We sell mortice lock cases and polished brass door furniture to builders' merchants, and they want a lock cylinder from us to go with them. It's for ordinary front doors: key outside, knob inside. Plan on 100,000 a year. It should cost us no more than about €5 with three keys, because it sits on the cheapest shelf. It must match the brass furniture and live with rain on the outside face.

It has to drop into any euro profile lock case (DIN 18252): barrel 17 mm, web 10 mm, 33 mm high overall, M5 fixing screw 19 mm below the barrel's axis, a 10 mm gap for the cam in the middle, cam tip at 14.8 to 15 mm radius. We want the size that's 35 mm each side of the screw. The knob can stand out 25 mm at most from the cylinder's end, and the whole thing with one key should stay under 300 g, since we pay for metal by the kilo. At rest, the cam should stop the cylinder sliding out of the door. Give me at least 25,000 different keys. The cam may need 1.5 N m to throw a stiff bolt, the key and the knob each have to survive 2.5 N m (EN 1303 asks it of the key), and people will pull the door by the knob, say 300 N. Life is 25,000 cycles.

Two things I care about. The key must go in and work wherever the knob was left. And nobody gets shut in: the knob must still open the door with a key left in outside, even a wrong one. We're a normal lock and brassware works with machining, presses, polishing and plating, and we can buy in castings, forgings, extrusions, mouldings, sintered parts, springs and standard hardware.

The designer's answer:

## What the door fixes and what it leaves open

The lock case fixes the outside, the screw and the cam's reach. Inside, each half is a 17 mm barrel 30 mm long, and the cam turns in a 10 mm gap between them. I take x along the barrel from the middle of the cam, with the key at the minus end.

The load cases are:
- 1.5 N m from either end to the cam, and 2.5 N m on key or knob at worst
- 300 N outward on the knob
- a wrong key left fully home outside while somebody turns the knob

The last one shapes the layout most.

## Choices

| Question | Options | Outcome |
|---|---|---|
| How many pins | 5, 6 or 7, each with six lengths | Five give 6,306 codes, too few. Six give 35,954. A seventh at the same pitch would cut into the clutch's pocket. |
| How the key reaches the cam | plug fixed to cam; rigid clutch; sprung clutch | A fixed plug locks the knob when the key is out. A rigid clutch stops the key 1.8 mm short unless the cam is parked. The sprung one passes. |
| Wrong key outside | fixed or sliding knob | With a fixed knob the clutch ties the cam to a locked plug. A knob that pushes in can free it. |
| Body | plated zinc casting or extruded brass | Zinc needs plating to match, and turns brittle in frost where the web is thinnest. Brass polishes as it is. |
| Knob | round or flat paddle | A round knob 29 mm across and 14 mm long has 9.2 cm³ against the paddle's 5.1. That adds 35 g and breaks the 300 g limit. |

The codes are counted with neighbouring cuts at most four steps apart. Five steps are 2.5 mm, which needs 4.0 mm of run at the 32° flank, and only 3.3 mm lies between the flats of two cuts.

## Six stacks under the plug

Each 3 mm chamber runs up from the web's underside and holds a spring, a driver, then a key pin. Pins are 2.9 mm thick at 4 mm pitch. Key pins run from 4.6 to 7.1 mm in 0.5 mm steps. Drivers make every stack up to 11.5 mm, so one spring suits all.

Without a key, the pins rest against the ends of the plug's drillings, and even the shortest driver stands 1.1 mm in the plug.

The springs must also defeat a comb that pushes every pin down at once. With 22 coils of 0.28 mm wire they go solid at 6.2 mm. Stack and spring then need 17.7 mm, and only 15.3 mm lies between cap and plug, so 2.4 mm of key pin stays in the plug.

## A clutch that waits for the cam

A driver with two wings sits in the plug's tail. The key's tip pushes a plunger 2.1 mm, and the plunger pushes the driver through a spring. With the cam parked, the wings enter its wall by 1.8 mm. Anywhere else they stop on the wall after 0.3 mm, the spring gives, and the key still goes home. As the key turns, the wings find the slot. They lie 0.8 mm off centre, so they match only once a turn.

At the worst 2.5 N m each wing carries about 2500 / (2 × 4.4) = 280 N on about 1.5 × 1.2 mm of flat flank, clear of the slot's flared mouth and the rounded corners, or 160 MPa. That suits sintered copper steel, which yields at 240 MPa or more.

## Getting out past a wrong key

The spindle slides 2.2 mm. Pushed in, the floor of its pocket returns the driver to rest and takes the wings out of the cam. I estimate that this needs about 5 N, and the knob must be held in while it turns. Two ribs in the cam stay in the spindle's cross slot throughout, so the knob always drives the cam.

A sprung ball in a notch of the spindle parks the cam's lug 25° off straight down. There it stands over 3 mm outside the web and hooks behind the lock case.

## Held by two soft clips

Plug and spindle each have a flange outside and a C-clip beside the cam. The clips go on open and are closed in place. Under 300 N the spindle's clip is sheared between collar and body: 300 / (250/360 × π × 13 × 0.91) = 12 MPa.

## Pieces, and how 100,000 a year are made

| Piece | Material and process | What that asks |
|---|---|---|
| Housing | C360 brass, extruded profile, sawn, bored, milled, tapped, polished | one section; chambers open from below |
| Plug, spindle | C360 brass, turned and milled; keyway broached | keyway of one section, open to the rim; slots open to a cutter |
| Knob | C360 brass, sawn from round-edged bar, turned, tapped, polished | one section along the axis |
| Key pins, drivers | C360 brass, turned from wire | same diameter and end forms for all lengths |
| Cam, clutch driver | sintered steel, the cam sized in a die afterwards | one pressing direction, no undercuts |
| Plunger, caps | C260 brass, headed or cropped from wire | plain round steps |
| Clips | DC01 steel, blanked, brass plated | soft enough to close |
| Key | nickel silver, blanked, grooved, cut | grooves open to the sides |
| Springs | stainless wire, coiled | preloaded, clear of solid in use |

The cost aim decides several of these. Cam and driver are pressed to shape because milling their slots and ribs would cost far more. The extrusion brings the whole outer profile, so only the ends, the holes and the gap are cut. All pins are plain brass, with no hardened or anti-pick ones.

The 2.8 mm detent ball, the M4 × 10 set screw and the M5 fixing screw are bought.

## Order of assembly

1. Fix the knob to the spindle with the set screw, and put in the clutch spring.
2. Put spring and plunger in the clutch driver, rivet the plunger's end, and put this in the plug.
3. Hold the cam in the gap. Slide the plug in from one end and the spindle from the other.
4. Close both clips. Check the end play and that the knob springs back.
5. With the web upward, load key pins and ball, then drivers, then springs.
6. Try the key, press in the seven caps and dress them flush.

## Check against the brief

The model doesn't yet have the changes called for in this table: it still has the deeper grooves in key and keyway, the set screw as the knob's only drive, a single notch for the ball, and the knob that must be pushed in to get past a wrong key.

| Target | Verdict |
|---|---|
| DIN 18252 profile, screw, 10 mm gap | met: 17 / 10 / 33 mm, M5 at 19 mm |
| Cam tip 14.8 to 15 mm | met: 14.9 mm. The cam's bore is 13 mm, as the housing's, so the running play moves the tip only 0.05 mm either way (14.85 to 14.95 mm) and leaves 0.05 mm each way for tolerances. A 14.85 mm lug on a bore 0.1 mm wider could fall to 14.75 mm, 0.05 mm short |
| 35 mm each side | met for the body; the plug's face stands 0.8 mm proud |
| Knob within 25 mm | met: 21.5 mm |
| Under 300 g with one key | met: 270 g |
| Cam keeps the cylinder in | met when parked; missed near straight down, where the lug fits the web's slot and nothing returns a knob left there. Before release, the spindle needs slopes on which the ball turns the cam clear |
| 25,000 keys | met: 35,954, less at most 2,436 weeded out for four or more equal cuts |
| 1.5 N m to the cam | to be tested; the knob's set screw bears on its flat with a lever of at most 1.5 mm. That puts 1,000 N on the tip's edge, so the test waits for the knob's new drive below |
| Key survives 2.5 N m | missed: I estimate that it starts to yield at its grooves near 1.8 N m and gives way fully near 3.4, so 2.5 N m may leave it twisted. Before release, key and keyway need shallower grooves, worked out to yield only above 2.5 N m, and then a test. That widens the slit for a pick, and the wards that remain must still stop the key pins when the key is out |
| Knob survives 2.5 N m | not shown: 2500 / 1.5 = 1,670 N on the edge of the set screw's tip could dent the brass flat if the screw's grip slips. Before release, the knob needs a drive with a longer lever, such as a cross pin through the stub, and then a test |
| 300 N on the knob | to be tested; the clip is lightly loaded, the set screw's hold is the doubt, so the new drive must take the pull too |
| 25,000 cycles, rain | to be tested |
| Key works wherever the knob was left | met: the plunger spring gives, and the wings drop in within one turn of the key |
| Opens past a wrong key | missed: it opens only by pushing the knob in, which the user has to know; in a fire, a guest or child may not. Before release, the knob must be made to open the door by turning alone. To be worked out is how its first few degrees can throw the wings out of the cam, while the key can still drive the cam with 1.5 N m |
| Matches brass furniture | met: polished brass outside |
| €5 with three keys | not costed; extrusion, sintering and plain pins serve it, but pieces, keys and labour must be priced before release |

Weak spots that stay open:
- With plain pins, and a narrow straight slit left between the wards, this is an entry-level lock against picking and drilling. The buyer must be asked whether that will do.
- Only 1 mm of brass lies between the fixing hole and the cam gap, and 0.6 mm at the hole's chamfered mouths. The standard profile leaves little choice there, but its strength under the 300 N pull has to be worked out.
- The 0.16 mm of end play is less than the worst sum of tolerances, so it is checked on every cylinder. Before release, closer tolerances or clips graded by thickness must make up the difference.
- The housing takes six set-ups.
- Some key pins and drivers differ by only 0.2 mm in length, so they must be kept apart at loading.

design.py (build123d, millimetres) builds the pieces and their assembly, and ends with product, the parts list, where each made piece names the folder of its shop programs. Its other words: bodies: what moves as one, the first standing still; joins: how the copies of a body hold; joints: a tree, each at 0 in the pose drawn; after: joints that move first; holds_by: the pair that keeps a setting, or hand, or load; stops: copies that meet at the end of a range; followers: pushed along until they touch; springs: their two ends; order: each copy with the way it comes from, and how far; show: about six seconds of the product at work; stands: false if it is held, hung or bolted down; mounted: what a wall, door or bench holds; set: formed after fitting; comes_out: pulls right out; pushed: stays until it is moved on; part_of: the larger machine; yearly: how many are made in a year; spec: the ratings, loads, sizes and flows of such a product.

FILE: design.py
"""Euro profile lock cylinder 35/35: six-pin key side, thumbturn side, one cam."""
from math import cos, radians, sin, sqrt, tan

from build123d import *


# Housing. x runs along the plug's axis from the middle of the cam; the key side is -x.
BARREL_D, WEB_W, HEIGHT = 17, 10, 33  # DIN 18252 profile
FIXING_D, FIXING_DROP = 5, 19  # DIN 18252 fixing screw, M5
FIXING_MOUTH_D = 5.8
HALF = 35
GAP, GAP_FLOOR = 10, 15.5
WEB_FILLET, EDGE = 0.4, 0.2
RECESS_D = 14.2
BORE_D, RECESS_DEPTH = 13, 1.5
AXIS_Z = HEIGHT - BARREL_D / 2

# Plug and spindle
PLUG_D = BORE_D - 0.05
FLANGE_D, FACE_PROUD, FACE_CHAMFER = 14, 0.8, 0.7
LEAD_IN_D, LEAD_IN_Z = 5, 3.2
TAIL_X, TAIL_CHAMFER = 2.2, 0.2
GROOVE_D, GROOVE_W, RELIEF_D = 11.5, 1.1, 12.5
END_PLAY = 0.16  # between flange and clip; the chambers line up in the middle of it
POCKET_D, PLUG_POCKET_X, CROSS_SLOT_W = 7, -7.5, 2.7
SPRING_HOLE_D, SPRING_HOLE_X = 5.5, 19.5
STUB_D, STUB_L, STUB_CHAMFER, FLAT_W, FLAT_DEPTH = 8, 16, 0.5, 5, 0.8
NOTCH_W, NOTCH_SPARE, DETENT_X = 2.4, 0.3, 20
FACE_X = -HALF - FACE_PROUD
SEAT_X = HALF - RECESS_DEPTH + END_PLAY / 2

# Pin stacks: a longer key pin takes a shorter driver, so all stacks are equally high.
DEPTHS, CODE = range(1, 7), (3, 6, 4, 1, 2, 5)
CHAMBER_D, FIRST_PIN, PIN_PITCH = 3, 5, 4
CHAMBER_END_Z, POINT = 1.8, 118  # at rest even the shortest driver stands over 1 mm in the plug
PIN_D, PIN_TIP_R, PIN_DOME_R, PIN_CHAMFER, DRIVER_EDGE = 2.9, 0.5, 6, 0.35, 0.05
SHORTEST_PIN, PIN_STEP, STACK = 4.6, 0.5, 11.5
CAP_D, CAP_L, CAP_SUNK, CAP_LEAD, CAP_TAPER = 3.09, 2.5, 0.25, 0.4, 15  # over its knurl
BALL_D = 2.8
SHEAR_Z = -(PLUG_D + BORE_D) / 4
POINT_SLOPE = tan(radians(90 - POINT / 2))
TIP_LOSS = PIN_TIP_R / sin(radians(POINT / 2)) - PIN_TIP_R
DOME_H = PIN_DOME_R - sqrt(PIN_DOME_R ** 2 - (PIN_D / 2 - PIN_CHAMFER) ** 2)
REST_Z = CHAMBER_END_Z - TIP_LOSS
PIN_XS = [FACE_X + FIRST_PIN + k * PIN_PITCH for k in range(len(CODE))]
CHAMBER_XS = [*PIN_XS, DETENT_X]
CAP_Z = CAP_SUNK - AXIS_Z
SPRING_SEAT_Z = CAP_Z + CAP_L
BALL_Z = -(PLUG_D + BALL_D) / 2

# Key and keyway. Grooves are 90 degree vees with round roots (side in y, height, depth); rebates run from a height down to the edge.
KEYWAY_FLOOR_Z = -2.2
KEY_T, KEY_BACK_Z, KEY_EDGE_Z, KEY_PLAY = 2.66, 6.3, -2, 0.05
KEY_GROOVES, ROOT_R = [(1, 4.2, 1.1), (1, -0.1, 0.9), (-1, 1.6, 1)], 0.8  # wards with straight flanks
KEY_REBATES, REBATE_DEPTH = [(1, -0.4), (-1, -0.8)], 0.7
REBATE_W, GROOVE_END, RUN_OUT = 3.175, -0.2, 3
BLADE_L, NOSE_Z, NOSE_H = 30.4, 1.2, 1.1  # the nose meets the resting pins on their cones
CUT_FLAT, CUT_FLANK = 0.7, 32
SHOULDER_Z, BOW_D, BOW_X, BOW_HOLE_D, BOW_HOLE_X = -5, 24, -16, 5, -21
BOW_Z = (KEY_BACK_Z + SHOULDER_Z) / 2
KEY_CORNER_R, BOW_FILLET = 0.5, 2
KEY_OUT = 17  # from the nose of the key, held in the hand, to the plug's face
KEY_TRAVEL = BLADE_L + KEY_OUT

# Cam. The clutch's wings enter a slot in its wall; two ribs in its bore stand in the spindle's cross slot.
# Parked, the wings lie along y and the ribs along z. Both are off centre, so that they match only once a turn.
RING_D, RING_W = 16.3, 7.7
LUG_R, LUG_ROOT_W, LUG_TIP_W, LUG_CORNER, LUG_FILLET = 14.9, 4.8, 6.2, 0.8, 0.5
HEAD_R, HEAD_W, HEAD_SLOPE = 9, 9, 30
PARK, TURNED = 25, 25
CAM_BORE_D, CAM_HOLE_D, CAM_WALL_X, CAM_WALL, RIBS_APART = 13, 7.2, -2, 1.9, 9
DRIVE_D, DRIVE_W, DRIVE_OFFSET, DRIVE_PLAY, DRIVE_FILLET = 10.8, 2.5, 0.8, 0.2, 0.3  # across the wings; width of wings and ribs
WING_SLOT_W, WING_LEAD_IN = 2.8, 0.3

# Clutch. The key pushes the plunger, and this the driver through a spring that gives while the wings miss their slot:
# the key goes home wherever the cam stands, and the wings drop in as it turns.
CLUTCH_L, WING_L, CLUTCH_BORE_D, CLUTCH_FLOOR = 12, 5.2, 3.8, 1.5
KEY_SLOT_W, KEY_SLOT_DEPTH, STEP_DRAFT = 3, 2.4, 5
PLUNGER_D, PLUNGER_HEAD_L, STEM_D, RIVET_D, RIVET_L, PLUNGER_PLAY = 3.7, 1.5, 2.4, 3.4, 0.7, 0.1
CLUTCH_STROKE = FACE_X + BLADE_L - PLUG_POCKET_X
CLUTCH_END_X = PLUG_POCKET_X + CLUTCH_L

# Pushed in, the knob throws the wings out of the cam and opens past a wrong or broken key outside. Turned alone it doesn't yet, as it must.
PUSH, SLIDE_GROOVE_D = CLUTCH_STROKE + 0.1, 11.3  # the spindle slides through its clip
SPINDLE_POCKET_X = CLUTCH_END_X + PUSH
KNOB_RECESS_DEPTH = HALF - SEAT_X + PUSH
NOTCH_XS = (DETENT_X - NOTCH_SPARE, DETENT_X + PUSH + NOTCH_SPARE)

# C-clips: soft steel, put in open and closed to size; one grips the plug, the other lies free in the spindle's wide groove
CLIP_D, CLIP_T = 16.6, 0.91
CLIP_WRAP, CLIP_CORNER, CLIP_TURN = 250, 0.4, 200
CLIP_OPEN_D = 12.9  # the bore of the open clip
GROOVE_X = GAP / 2 - END_PLAY / 2 - CLIP_T

# Knob
KNOB_H, KNOB_T, KNOB_L, KNOB_X, KNOB_EDGE = 29, 14, 14, 42.5, 0.3
NECK_D, NECK_FILLET, NECK_X = 13.5, 0.2, HALF + 0.3
KNOB_BORE_DEPTH, STUB_PLAY = 17, 0.04
SCREW_D, SCREW_L, SCREW_TIP_D, SCREW_X = 4, 10, 3, 47  # ISO 4026 M4, from under the paddle onto the stub's flat
FLAT_Z = FLAT_DEPTH - STUB_D / 2

# Springs: wire, outer diameter, active coils, free length, fitted length
PIN_SPRING = (0.28, 2.7, 20, 14.5, REST_Z - STACK - SPRING_SEAT_Z)  # goes solid before a comb can push the key pin out of the plug
CLUTCH_SPRING = (0.45, 5.3, 16, 25, SPRING_HOLE_X - CLUTCH_END_X)  # returns both clutch and knob
PLUNGER_SPRING = (0.4, 3.6, 12, 15, CLUTCH_L - CLUTCH_FLOOR - PLUNGER_HEAD_L)  # stronger than the clutch spring
DETENT_WIRE, DETENT_OUTER = 0.35, 2.7
BALL_SEAT_Z = BALL_Z - sqrt((BALL_D / 2) ** 2 - (DETENT_OUTER / 2 - DETENT_WIRE) ** 2)
DETENT_SPRING = (DETENT_WIRE, DETENT_OUTER, 18, 17, BALL_SEAT_Z - SPRING_SEAT_Z)

ON_BASE = (Align.CENTER, Align.CENTER, Align.MIN)


def pin_length(depth):
    return SHORTEST_PIN + (depth - 1) * PIN_STEP


def across(x):
    return Plane.YZ.offset(x)


def end_edges(part, end):
    """The outer edges of a part's first (0) or last (-1) face along x."""
    return part.faces().sort_by(Axis.X)[end].outer_wire().edges()


def housing_section():
    with BuildSketch() as section:
        Circle(BARREL_D / 2)
        with Locations((0, (WEB_W / 2 - AXIS_Z) / 2)):
            SlotCenterToCenter(AXIS_Z - WEB_W / 2, WEB_W, rotation=90)
        fillet(section.vertices().filter_by_position(Axis.Y, -BARREL_D / 2, -1), WEB_FILLET)
    return section.sketch


def make_housing():
    with BuildPart() as housing:
        with BuildSketch(across(-HALF)):
            add(housing_section())
        extrude(amount=2 * HALF)
        chamfer(end_edges(housing, 0) + end_edges(housing, -1), EDGE)
        for side, depth in ((-1, RECESS_DEPTH), (1, KNOB_RECESS_DEPTH)):
            with Locations(Plane((side * HALF, 0, 0), z_dir=(side, 0, 0))):
                CounterBoreHole(BORE_D / 2, RECESS_D / 2, depth, HALF)
        with Locations((0, 0, -GAP_FLOOR)):
            Box(GAP, HEIGHT, HEIGHT, align=ON_BASE, mode=Mode.SUBTRACT)
        with Locations(*[(x, 0, -AXIS_Z) for x in CHAMBER_XS]):
            Cylinder(CHAMBER_D / 2, AXIS_Z, align=ON_BASE, mode=Mode.SUBTRACT)
        with Locations(*[Plane((0, side * WEB_W / 2, -FIXING_DROP), z_dir=(0, side, 0)) for side in (1, -1)]):
            CounterSinkHole(FIXING_D / 2, FIXING_MOUTH_D / 2, WEB_W / 2, 90)
    return housing.part


def key_groove(depth):
    """A groove's section, its middle on the blade's face."""
    with BuildSketch() as groove:
        RegularPolygon(depth + ROOT_R * (sqrt(2) - 1), 4)
        fillet(groove.vertices().group_by(Axis.Y)[1], ROOT_R)
    return groove.sketch


def keyway_section():
    """The blade's section with its play, open to the plug's rim."""
    with BuildSketch() as section:
        with Locations((0, KEYWAY_FLOOR_Z + KEY_PLAY)):
            Rectangle(KEY_T, BARREL_D / 2 - KEYWAY_FLOOR_Z, align=(Align.CENTER, Align.MIN))
        for side, z, depth in KEY_GROOVES:
            with Locations((side * KEY_T / 2, z)):
                add(key_groove(depth), mode=Mode.SUBTRACT)
        for side, z in KEY_REBATES:
            with Locations((side * KEY_T / 2, z - REBATE_W / 2)):
                Rectangle(2 * REBATE_DEPTH, REBATE_W, mode=Mode.SUBTRACT)
        offset(amount=KEY_PLAY, kind=Kind.INTERSECTION)
    return section.sketch


def strip(width, turn=0, length=RING_D):
    """The off-centre band in which the wings, the ribs and their slots lie."""
    with BuildSketch() as band:
        with Locations(Rot(0, 0, turn) * Pos(0, -DRIVE_OFFSET)):
            Rectangle(length, width)
    return band.sketch


def journal(side, groove_d, groove_w, pocket_x, slot_turn):
    """The running part of plug (-1) or spindle (1): clip groove, relief at the flange, pocket and cross slot in the tail."""
    with BuildPart() as shaft:
        with BuildSketch(across(side * TAIL_X)):
            Circle(PLUG_D / 2)
        extrude(amount=side * (SEAT_X - TAIL_X))
        chamfer(end_edges(shaft, 0 if side > 0 else -1), TAIL_CHAMFER)
        with BuildSketch(across(side * GROOVE_X)):
            Circle(FLANGE_D / 2)
            Circle(groove_d / 2, mode=Mode.SUBTRACT)
        extrude(amount=side * groove_w, mode=Mode.SUBTRACT)
        with BuildSketch(across(side * SEAT_X)):
            Circle(FLANGE_D / 2)
            Circle(RELIEF_D / 2, mode=Mode.SUBTRACT)
        extrude(amount=-side * GROOVE_W, mode=Mode.SUBTRACT)
        with BuildSketch(Plane.YZ):
            Circle(POCKET_D / 2)
            add(strip(CROSS_SLOT_W, slot_turn))
        extrude(amount=pocket_x, mode=Mode.SUBTRACT)
    return shaft.part


def make_plug():
    point = CHAMBER_D / 2 * POINT_SLOPE
    with BuildPart() as plug:
        add(journal(-1, GROOVE_D, GROOVE_W, PLUG_POCKET_X, 0))
        with BuildSketch(across(FACE_X)):
            Circle(FLANGE_D / 2)
        extrude(amount=-FACE_X - SEAT_X)
        chamfer(end_edges(plug, 0), FACE_CHAMFER)
        with Locations(Plane((FACE_X, 0, LEAD_IN_Z), z_dir=(1, 0, 0))):
            Cone(LEAD_IN_D / 2, 0, LEAD_IN_D / 2 * POINT_SLOPE, align=ON_BASE, mode=Mode.SUBTRACT)
        with Locations(*[(x, 0, CHAMBER_END_Z - point) for x in PIN_XS]):
            Cone(CHAMBER_D / 2, 0, point, align=ON_BASE, mode=Mode.SUBTRACT)
            Cylinder(CHAMBER_D / 2, PLUG_D, rotation=(180, 0, 0), align=ON_BASE, mode=Mode.SUBTRACT)
        with BuildSketch(across(FACE_X)):
            add(keyway_section())
        extrude(amount=-FACE_X, mode=Mode.SUBTRACT)
    return plug.part


def make_spindle():
    with BuildPart() as spindle:
        add(journal(1, SLIDE_GROOVE_D, GROOVE_W + PUSH, SPINDLE_POCKET_X, 90))
        with BuildSketch(across(SEAT_X)):
            Circle(FLANGE_D / 2)
        extrude(amount=NECK_X - SEAT_X)
        with BuildSketch(across(NECK_X)):
            Circle((STUB_D - STUB_PLAY) / 2)
        extrude(amount=STUB_L)
        chamfer(end_edges(spindle, -1), STUB_CHAMFER)
        with Locations(Plane.YZ):
            Cylinder(SPRING_HOLE_D / 2, SPRING_HOLE_X, align=ON_BASE, mode=Mode.SUBTRACT)
        with Locations(Pos(SCREW_X, 0, FLAT_Z) * Rot(180, 0, 0)):  # the set screw's flat
            Box(FLAT_W, STUB_D, STUB_D, align=ON_BASE, mode=Mode.SUBTRACT)
        with Locations(*[(x, 0, -PLUG_D / 2) for x in NOTCH_XS]):  # the detent's notch, as long as the knob's push
            Cone(NOTCH_W / 2, 0, NOTCH_W / 2, rotation=(0, 0, 90), align=ON_BASE, mode=Mode.SUBTRACT)
        with BuildSketch(across(NOTCH_XS[0])):
            with Locations((0, -PLUG_D / 2)):
                RegularPolygon(NOTCH_W / 2, 4)
        extrude(amount=NOTCH_XS[1] - NOTCH_XS[0], mode=Mode.SUBTRACT)
    return spindle.part


def make_knob():
    with BuildPart() as knob:
        with BuildSketch(across(KNOB_X)):
            SlotOverall(KNOB_H, KNOB_T, rotation=90)
        extrude(amount=KNOB_L)
        chamfer(end_edges(knob, -1), KNOB_EDGE)
        with BuildSketch(across(NECK_X)):
            Circle(NECK_D / 2)
        extrude(amount=KNOB_X - NECK_X)
        fillet([e for e in knob.edges().filter_by(GeomType.CIRCLE).filter_by_position(Axis.X, KNOB_X - EDGE, KNOB_X + EDGE)
                if e.radius < KNOB_T / 2 - EDGE], NECK_FILLET)
        chamfer(end_edges(knob, 0), EDGE)
        with Locations(Plane((NECK_X, 0, 0), z_dir=(-1, 0, 0))):
            CounterSinkHole(STUB_D / 2, STUB_D / 2 + STUB_CHAMFER, KNOB_BORE_DEPTH, 90)
        with Locations((SCREW_X, 0, -KNOB_H / 2)):
            Cylinder(SCREW_D / 2, KNOB_H / 2, align=ON_BASE, mode=Mode.SUBTRACT)
    return knob.part


def cam_outline():
    """Ring and lug, the lug straight down."""
    with BuildSketch() as outline:
        Polygon((-LUG_ROOT_W / 2, -CAM_BORE_D / 2), (-LUG_TIP_W / 2, -LUG_R), (LUG_TIP_W / 2, -LUG_R), (LUG_ROOT_W / 2, -CAM_BORE_D / 2), align=None)
        Circle(LUG_R, mode=Mode.INTERSECT)
        Circle(RING_D / 2)
        fillet(outline.vertices().filter_by_position(Axis.Y, -LUG_R, -HEAD_R), LUG_CORNER)
        fillet(outline.vertices().filter_by_position(Axis.Y, -RING_D / 2, -1), LUG_FILLET)
    return outline.sketch


def cam_opening():
    """The opening in the cam's wall, for the clutch's hub and wings."""
    with BuildSketch() as opening:
        add(strip(WING_SLOT_W, PARK))
        Circle((DRIVE_D + DRIVE_PLAY) / 2, mode=Mode.INTERSECT)
        Circle(CAM_HOLE_D / 2)
        fillet(opening.vertices().filter_by(lambda v: Vector(v).length < DRIVE_D / 2), DRIVE_FILLET)
    return opening.sketch


def cam_socket():
    """The cam's bore on the spindle's side, with its two ribs."""
    with BuildSketch() as socket:
        Circle(CAM_BORE_D / 2)
        add(strip(DRIVE_W, PARK + 90), mode=Mode.SUBTRACT)
        Circle(RIBS_APART / 2)
        fillet(socket.vertices().filter_by(lambda v: Vector(v).length < DRIVE_D / 2), DRIVE_FILLET)
    return socket.sketch


def cam_lead_in():
    """The flared mouth of the wings' slot, which steers cam and clutch into line."""
    with BuildPart() as flare:
        with BuildSketch(across(CAM_WALL_X)):
            add(strip(WING_SLOT_W + 2 * WING_LEAD_IN, PARK, DRIVE_D + 2 * (DRIVE_PLAY + WING_LEAD_IN)))
        extrude(amount=WING_LEAD_IN + EDGE, taper=45)
    return flare.part


def cam_side():
    """The cam seen from the side: the lug's head is wider than the ring."""
    run = (HEAD_W - RING_W) / 2 * tan(radians(HEAD_SLOPE))
    with BuildSketch() as side:
        Polygon((0, RING_D), (0, -RING_D), (HEAD_W / 2, -RING_D), (HEAD_W / 2, -HEAD_R - run), (RING_W / 2, -HEAD_R),
                (RING_W / 2, RING_D), align=None)
        mirror(about=Plane.YZ)
    return side.sketch


def make_cam():
    with BuildPart() as cam:
        with BuildSketch(Plane.YZ):
            add(cam_outline())
            add(cam_opening(), mode=Mode.SUBTRACT)
        extrude(amount=HEAD_W / 2, both=True)
        with BuildSketch(Plane.XZ):
            add(cam_side())
        extrude(amount=RING_D, both=True, mode=Mode.INTERSECT)
        with BuildSketch(across(CAM_WALL_X)):
            Circle(CAM_BORE_D / 2)
        extrude(amount=-RING_W, mode=Mode.SUBTRACT)
        with BuildSketch(across(CAM_WALL_X + CAM_WALL)):
            add(cam_socket())
        extrude(amount=RING_W, mode=Mode.SUBTRACT)
        add(cam_lead_in(), mode=Mode.SUBTRACT)
    return cam.part


def clutch_outline():
    with BuildSketch() as outline:
        add(strip(DRIVE_W))
        Circle(DRIVE_D / 2, mode=Mode.INTERSECT)
        Circle((POCKET_D - DRIVE_PLAY) / 2)
        fillet(outline.vertices(), DRIVE_FILLET)
    return outline.sketch


def make_clutch():
    with BuildPart() as clutch:
        with BuildSketch(Plane.YZ):
            add(clutch_outline())
        extrude(amount=WING_L)
        with Locations(Plane.YZ):  # the hub, which reaches through the cam into the spindle
            Cylinder((POCKET_D - DRIVE_PLAY) / 2, CLUTCH_L, align=ON_BASE)
        with Locations(Plane((0, 0, 0), z_dir=(-1, 0, 0))):
            CounterBoreHole((STEM_D + PLUNGER_PLAY) / 2, CLUTCH_BORE_D / 2, CLUTCH_L - CLUTCH_FLOOR, CLUTCH_L)
        with BuildSketch(Plane.YZ):  # the slot for the key's nose
            Rectangle(KEY_SLOT_W + 2 * KEY_SLOT_DEPTH * tan(radians(STEP_DRAFT)), DRIVE_D)
        extrude(amount=KEY_SLOT_DEPTH, taper=STEP_DRAFT, mode=Mode.SUBTRACT)
    return clutch.part


def make_plunger(riveted=True):
    """Its head is at the origin. The end of the stem is riveted over behind the clutch driver, in which it slides."""
    end_d = RIVET_D if riveted else STEM_D
    with BuildPart() as plunger:
        Cylinder(PLUNGER_D / 2, PLUNGER_HEAD_L, align=ON_BASE)
        Cylinder(STEM_D / 2, CLUTCH_L, align=ON_BASE)
        with Locations((0, 0, CLUTCH_L)):
            Cylinder(end_d / 2, RIVET_L * (RIVET_D / end_d) ** 2, align=ON_BASE)
    return plunger.part


def make_clip(bore=GROOVE_D):
    """Its mouth opens toward +y. Bent open to a wider bore, it keeps its length."""
    width = (CLIP_D - GROOVE_D) / 2
    wrap = CLIP_WRAP * (GROOVE_D + width) / (bore + width)
    with BuildPart() as clip:
        with BuildSketch() as outline:
            with BuildLine():
                inner = CenterArc((0, 0), bore / 2, -90 - wrap / 2, wrap)
                outer = CenterArc((0, 0), bore / 2 + width, -90 - wrap / 2, wrap)
                for end in (0, 1):
                    Line(inner @ end, outer @ end)
            make_face()
            fillet(outline.vertices(), CLIP_CORNER)
        extrude(amount=CLIP_T)
    return clip.part


def bitting():
    """The key's cut edge from the shoulder to the nose, as (x, z)."""
    slope = tan(radians(CUT_FLANK))
    roots = [(x - FACE_X, SHEAR_Z + pin_length(depth)) for x, depth in zip(PIN_XS, CODE)]
    x, z = roots[0]
    points = [(x - CUT_FLAT / 2 - (z - KEY_EDGE_Z) / slope, KEY_EDGE_Z)]
    for (x, z), (next_x, next_z) in zip(roots, [*roots[1:], (BLADE_L + CUT_FLAT / 2, NOSE_Z)]):
        run = (next_x - x - CUT_FLAT + (z - next_z) / slope) / 2
        points += [(x - CUT_FLAT / 2, z), (x + CUT_FLAT / 2, z), (x + CUT_FLAT / 2 + run, z - run * slope)]
    return [*points, (BLADE_L, NOSE_Z)]


def key_blank():
    """The outline of the uncut key, its shoulder at x = 0."""
    top = NOSE_Z + NOSE_H
    with BuildSketch() as blank:
        Polygon((BOW_X, SHOULDER_Z), (0, SHOULDER_Z), (0, KEY_EDGE_Z), (BLADE_L, KEY_EDGE_Z), (BLADE_L, top),
                (BLADE_L - KEY_BACK_Z + top, KEY_BACK_Z), (BOW_X, KEY_BACK_Z), align=None)
        with Locations((BOW_X, BOW_Z)):
            Circle(BOW_D / 2)
        fillet(blank.vertices().filter_by_position(Axis.X, BOW_X, -1), BOW_FILLET)
        fillet(blank.vertices().filter_by_position(Axis.X, -1, BLADE_L).filter_by(lambda v: abs(v.Y) > top), KEY_CORNER_R)
    return blank.sketch

def make_key():
    """Flat as it is stamped; its face at +z is the one toward -y in the lock."""
    with BuildPart() as key:
        with BuildSketch():
            add(key_blank())
            with Locations((BOW_HOLE_X, BOW_Z)):
                Circle(BOW_HOLE_D / 2, mode=Mode.SUBTRACT)
            Polygon(*bitting()[::-1], (bitting()[0][0], SHOULDER_Z), (BLADE_L, SHOULDER_Z), align=None, mode=Mode.SUBTRACT)
        extrude(amount=KEY_T / 2, both=True)
        for side, z, depth in KEY_GROOVES:
            with BuildSketch(across(GROOVE_END)) as vee:
                with Locations((z, -side * KEY_T / 2)):
                    add(key_groove(depth), rotation=90)
            extrude(vee.sketch, BLADE_L - GROOVE_END, mode=Mode.SUBTRACT)
            extrude(vee.sketch, 2 * RUN_OUT, dir=(-RUN_OUT, 0, -side * depth), mode=Mode.SUBTRACT)
        for side, z in KEY_REBATES:
            with BuildSketch(Plane.XY.offset(-side * KEY_T / 2)):
                with Locations(((BLADE_L + GROOVE_END) / 2, z - REBATE_W / 2)):
                    SlotCenterToCenter(BLADE_L - GROOVE_END, REBATE_W)
            extrude(amount=side * REBATE_DEPTH, mode=Mode.SUBTRACT)
    return key.part


def make_key_pin(depth):
    """Its tip is at the origin. The domed end lies on the shear line; its chamfer steers the plug upright as the key is drawn."""
    r, length, half = PIN_D / 2, pin_length(depth), radians(POINT / 2)
    blend = (PIN_TIP_R * cos(half), PIN_TIP_R * (sin(half) - 1))
    rim = (r - PIN_CHAMFER, DOME_H - length)
    with BuildPart() as pin:
        with BuildSketch(Plane.XZ):
            with BuildLine():
                RadiusArc((0, 0), blend, PIN_TIP_R)
                Polyline(blend, (r, TIP_LOSS - r * POINT_SLOPE), (r, DOME_H + PIN_CHAMFER - length), rim)
                RadiusArc(rim, (0, -length), PIN_DOME_R)
                Line((0, -length), (0, 0))
            make_face()
        revolve(axis=Axis.Z)
    return pin.part


def make_driver(depth):
    with BuildPart() as driver:
        Cylinder(PIN_D / 2, STACK - pin_length(depth), align=ON_BASE)
        chamfer(driver.edges().filter_by(GeomType.CIRCLE), DRIVER_EDGE)
    return driver.part


def make_cap():
    with BuildPart() as cap:
        Cylinder(CAP_D / 2, CAP_L - CAP_LEAD, align=ON_BASE)
        extrude(cap.faces().sort_by(Axis.Z)[-1], CAP_LEAD, taper=CAP_TAPER)
    return cap.part


def make_spring(wire, outer, coils, free, fitted):
    with BuildPart() as spring:
        Cylinder(outer / 2, fitted, align=ON_BASE)
        Hole(outer / 2 - wire)
    return spring.part


def make_ball():
    with BuildPart() as ball:
        Sphere(BALL_D / 2)
    return ball.part


def make_set_screw():
    with BuildPart() as screw:
        Cylinder(SCREW_D / 2, SCREW_L, rotation=(180, 0, 0), align=ON_BASE)
        chamfer(screw.edges().sort_by(Axis.Z)[0], (SCREW_D - SCREW_TIP_D) / 2)
        with BuildSketch():
            RegularPolygon(SCREW_D / 4, 6, major_radius=False)
        extrude(amount=-SCREW_D / 2, mode=Mode.SUBTRACT)
    return screw.part


if __name__ == "__main__":
    axis = Pos(0, 0, AXIS_Z)
    turned = axis * Rot(-TURNED, 0, 0)
    clip, cap, pin_spring = make_clip(), make_cap(), make_spring(*PIN_SPRING)
    places = dict(zip(CODE, (axis * Pos(x, 0, REST_Z) for x in PIN_XS)))
    under = Pos(0, 0, -STACK)
    assembly = Compound(children=[
        axis * make_housing(),  # Housing-1
        axis * make_plug(),  # Plug-1
        turned * Rot(-PARK, 0, 0) * make_cam(),  # Cam-1
        turned * make_spindle(),  # Spindle-1
        turned * make_knob(),  # Knob-1
        turned * Pos(SCREW_X, 0, FLAT_Z - SCREW_L) * Rot(180, 0, 0) * make_set_screw(),  # Set screw-1
        *[axis * Rot(CLIP_TURN, 0, 0) * across(x).location * clip for x in (-GROOVE_X - CLIP_T, GROOVE_X)],  # Clip
        axis * Pos(PLUG_POCKET_X, 0, 0) * make_clutch(),  # Clutch driver-1
        axis * across(CLUTCH_END_X).location * make_spring(*CLUTCH_SPRING),  # Clutch spring-1
        axis * across(PLUG_POCKET_X).location * make_plunger(),  # Plunger-1
        axis * across(PLUG_POCKET_X + PLUNGER_HEAD_L).location * make_spring(*PLUNGER_SPRING),  # Plunger spring-1
        places[1] * make_key_pin(1),  # Key pin 1-1
        places[2] * make_key_pin(2),  # Key pin 2-1
        places[3] * make_key_pin(3),  # Key pin 3-1
        places[4] * make_key_pin(4),  # Key pin 4-1
        places[5] * make_key_pin(5),  # Key pin 5-1
        places[6] * make_key_pin(6),  # Key pin 6-1
        places[1] * under * make_driver(1),  # Driver pin 1-1
        places[2] * under * make_driver(2),  # Driver pin 2-1
        places[3] * under * make_driver(3),  # Driver pin 3-1
        places[4] * under * make_driver(4),  # Driver pin 4-1
        places[5] * under * make_driver(5),  # Driver pin 5-1
        places[6] * under * make_driver(6),  # Driver pin 6-1
        *[axis * Pos(x, 0, SPRING_SEAT_Z) * pin_spring for x in PIN_XS],  # Pin spring
        axis * Pos(DETENT_X, 0, BALL_Z) * make_ball(),  # Detent ball-1
        axis * Pos(DETENT_X, 0, SPRING_SEAT_Z) * make_spring(*DETENT_SPRING),  # Detent spring-1
        *[axis * Pos(x, 0, CAP_Z) * cap for x in CHAMBER_XS],  # Cap
        axis * Pos(FACE_X - KEY_TRAVEL, 0, 0) * Rot(90, 0, 0) * make_key(),  # Key-1
    ])


def at(x, z=0):
    return [x, 0, AXIS_Z + z]


def made(material, finish, *names):
    return {name: {"folder": name.lower().replace(" ", "_"), "material": material, "finish": finish} for name in names}


X, Z, DOWN = [1, 0, 0], [0, 0, 1], [0, 0, -1]
STACKS = [(n, x, f"Key pin {d}-1", f"Driver pin {d}-1") for n, (x, d) in enumerate(zip(PIN_XS, CODE), 1)]
CAPS = [f"Cap-{k + 1}" for k in range(len(CHAMBER_XS))]
PIN_STROKE = REST_Z - KEY_EDGE_Z
LEFT_AT = 60
CLIP_WAY = [0, sin(radians(CLIP_TURN)), -cos(radians(CLIP_TURN))]

product = {
    "name": "Euro profile cylinder 35/35, key and thumbturn",
    "yearly": 100000,
    "pieces": {
        **made("brass C360", "polished brass", "Housing", "Plug", "Knob"),
        **made("brass C360", "brass", "Spindle", *[f"{kind} pin {d}" for kind in ("Key", "Driver") for d in DEPTHS]),
        **made("sintered steel", "blackened steel", "Cam", "Clutch driver"),
        **made("stainless steel 304", "stainless steel", "Pin spring", "Clutch spring", "Plunger spring", "Detent spring"),
        **made("brass C260", "brass", "Cap"),
        **made("nickel silver", "nickel silver", "Key"),  # hard-rolled strip; one of the three keys sold
        "Clip": {"folder": "clip", "material": "steel DC01", "finish": "brass", "set": True},
        "Plunger": {"folder": "plunger", "material": "brass C260", "finish": "brass", "set": True},
        "Detent ball": {"bought": f"BALL {BALL_D}"},
        "Set screw": {"bought": f"ISO4026 M{SCREW_D}x{SCREW_L}"},
    },
    "bodies": {
        "housing": ["Housing-1", *CAPS],
        "plug": ["Plug-1", "Clip-1"],
        "cam": ["Cam-1"],
        "clip": ["Clip-2"],
        "thumbturn": ["Spindle-1", "Knob-1", "Set screw-1"],
        "key": ["Key-1"],
        "plunger": ["Plunger-1"],
        "clutch": ["Clutch driver-1"],
        "ball": ["Detent ball-1"],
        **{f"key pin {n}": [pin] for n, x, pin, driver in STACKS},
        **{f"driver {n}": [driver] for n, x, pin, driver in STACKS},
    },
    "joins": [*[[name, "Housing-1", "press"] for name in CAPS], ["Clip-1", "Plug-1", "crimp"]],
    "joints": [
        {"name": "plug", "type": "hinge", "on": "housing", "moves": "plug", "at": at(-HALF / 2), "axis": X, "after": {"key": KEY_TRAVEL}},
        {"name": "thumbturn", "type": "hinge", "on": "housing", "moves": "cam", "at": at(0), "axis": X, "holds_by": ["Detent ball-1", "Spindle-1"]},
        # With a key home and the cam parked, the push throws the wings out.
        {"name": "push", "type": "slide", "on": "cam", "moves": "thumbturn", "at": at(HALF / 2), "axis": X, "range": [-PUSH, 0], "after": {"thumbturn": TURNED, "key": KEY_TRAVEL}},
        {"name": "clip", "type": "hinge", "on": "cam", "moves": "clip", "at": at(GROOVE_X), "axis": X},
        {"name": "key", "type": "slide", "on": "plug", "moves": "key", "at": at(FACE_X), "axis": X, "range": [0, KEY_TRAVEL], "comes_out": True, "holds_by": "hand"},
        {"name": "plunger", "type": "slide", "on": "plug", "moves": "plunger", "at": at(PLUG_POCKET_X), "axis": X, "range": [0, CLUTCH_STROKE]},
        {"name": "clutch", "type": "slide", "on": "plunger", "moves": "clutch", "at": at(PLUG_POCKET_X), "axis": X, "range": [-CLUTCH_STROKE, 0]},
        {"name": "detent", "type": "slide", "on": "housing", "moves": "ball", "at": at(DETENT_X, BALL_Z), "axis": Z, "range": [0, (NOTCH_W - BALL_D * (sqrt(2) - 1)) / 2]},
        *[{"name": f"key pin {n}", "type": "slide", "on": "plug", "moves": f"key pin {n}", "at": at(x, REST_Z), "axis": Z, "range": [-PIN_STROKE, 0]} for n, x, pin, driver in STACKS],
        *[{"name": f"driver {n}", "type": "slide", "on": "housing", "moves": f"driver {n}", "at": at(x, REST_Z - STACK), "axis": Z, "range": [-PIN_STROKE, 0]} for n, x, pin, driver in STACKS],
    ],
    "stops": [
        {"joint": "key", "at": KEY_TRAVEL, "between": ["Key-1", "Plug-1"]},
        {"joint": "push", "at": 0, "between": ["Spindle-1", "Clip-2"]},
        {"joint": "push", "at": -PUSH, "between": ["Spindle-1", "Housing-1"]},
        {"joint": "plunger", "at": 0, "between": ["Plunger-1", "Plug-1"]},
        {"joint": "clutch", "at": 0, "between": ["Clutch driver-1", "Plunger-1"]},
        *[{"joint": f"key pin {n}", "at": 0, "between": [pin, "Plug-1"]} for n, x, pin, driver in STACKS],
    ],
    "followers": [
        {"joint": "plunger", "between": ["Plunger-1", "Key-1"], "toward": -1},
        {"joint": "clutch", "between": ["Clutch driver-1", "Cam-1", "Spindle-1"], "toward": 1},
        {"joint": "thumbturn", "between": ["Cam-1", "Clutch driver-1"], "pushed": True},  # the wings take the cam along once they have dropped in
        {"joint": "detent", "between": ["Detent ball-1", "Spindle-1"], "toward": 1},
        *[{"joint": f"key pin {n}", "between": [pin, "Key-1"], "toward": 1} for n, x, pin, driver in STACKS],
        *[{"joint": f"driver {n}", "between": [driver, pin, "Plug-1"], "toward": 1} for n, x, pin, driver in STACKS],
    ],
    "springs": [
        {"copy": "Clutch spring-1", "from": ["clutch", at(CLUTCH_END_X)], "to": ["thumbturn", at(SPRING_HOLE_X)]},
        {"copy": "Plunger spring-1", "from": ["plunger", at(PLUG_POCKET_X + PLUNGER_HEAD_L)], "to": ["clutch", at(CLUTCH_END_X - CLUTCH_FLOOR)]},
        {"copy": "Detent spring-1", "from": ["housing", at(DETENT_X, SPRING_SEAT_Z)], "to": ["ball", at(DETENT_X, BALL_SEAT_Z)]},
        *[{"copy": f"Pin spring-{n}", "from": ["housing", at(x, SPRING_SEAT_Z)], "to": [f"driver {n}", at(x, REST_Z - STACK)]} for n, x, pin, driver in STACKS],
    ],
    "order": [
        {"put": ["Housing-1"]},
        {"put": ["Cam-1"], "from": [0, -1, 0], "travel": 30},
        {"group": "clutch", "steps": [
            {"put": ["Clutch driver-1"]},
            {"put": ["Plunger spring-1"], "from": [-1, 0, 0], "travel": 15},
            {"put": ["Plunger-1"], "from": [-1, 0, 0], "travel": 18}]},
        {"group": "plug", "steps": [{"put": ["Plug-1"]}, {"put": ["@clutch"], "from": X, "travel": 12}]},
        {"put": ["@plug"], "from": [-1, 0, 0], "travel": 40},
        {"group": "thumbturn", "steps": [
            {"put": ["Spindle-1"]},
            {"put": ["Knob-1"], "from": X, "travel": 20},
            {"put": ["Set screw-1"], "from": [0, -sin(radians(TURNED)), -cos(radians(TURNED))], "travel": 15},
            {"put": ["Clutch spring-1"], "from": [-1, 0, 0], "travel": 20}]},
        {"put": ["@thumbturn"], "from": X, "travel": 40},
        {"put": ["Clip-1", "Clip-2"], "from": CLIP_WAY, "travel": 20},
        {"put": [*[pin for n, x, pin, driver in STACKS], "Detent ball-1"], "from": DOWN, "travel": 30},
        {"put": [driver for n, x, pin, driver in STACKS], "from": DOWN, "travel": 25},
        {"put": [*[f"Pin spring-{n}" for n, *_ in STACKS], "Detent spring-1"], "from": DOWN, "travel": 20},
        {"put": CAPS, "from": DOWN, "travel": 6},
        {"put": ["Key-1"], "from": [-1, 0, 0], "travel": 10},
    ],
    "show": [
        {"move": {"thumbturn": TURNED + 360 + LEFT_AT}, "seconds": 1.5},
        {"move": {"key": KEY_TRAVEL}, "seconds": 1.4},
        {"move": {"plug": LEFT_AT}, "seconds": 0.6},
        {"move": {"plug": 360}, "seconds": 1.6},
        {"move": {"key": 0}, "seconds": 1},
    ],
    "stands": False,
    "mounted": ["Housing-1"],  # by the M5 fixing screw, which is packed loose and left out
    "part_of": "mortice door lock",
    "spec": {
        "mates": [["Housing-1", f"M{FIXING_D}"]],
        "loads": [{"joint": "thumbturn", "newton_metres": 2.5}, {"joint": "plug", "newton_metres": 2.5},  # EN 1303 key strength
                  {"on": "Knob-1", "newtons": 300, "way": X}],  # the door pulled by its knob
        "work": [{"drive": "key", "by": "finger", "out": "plunger", "travel": CLUTCH_STROKE}],
    },
}
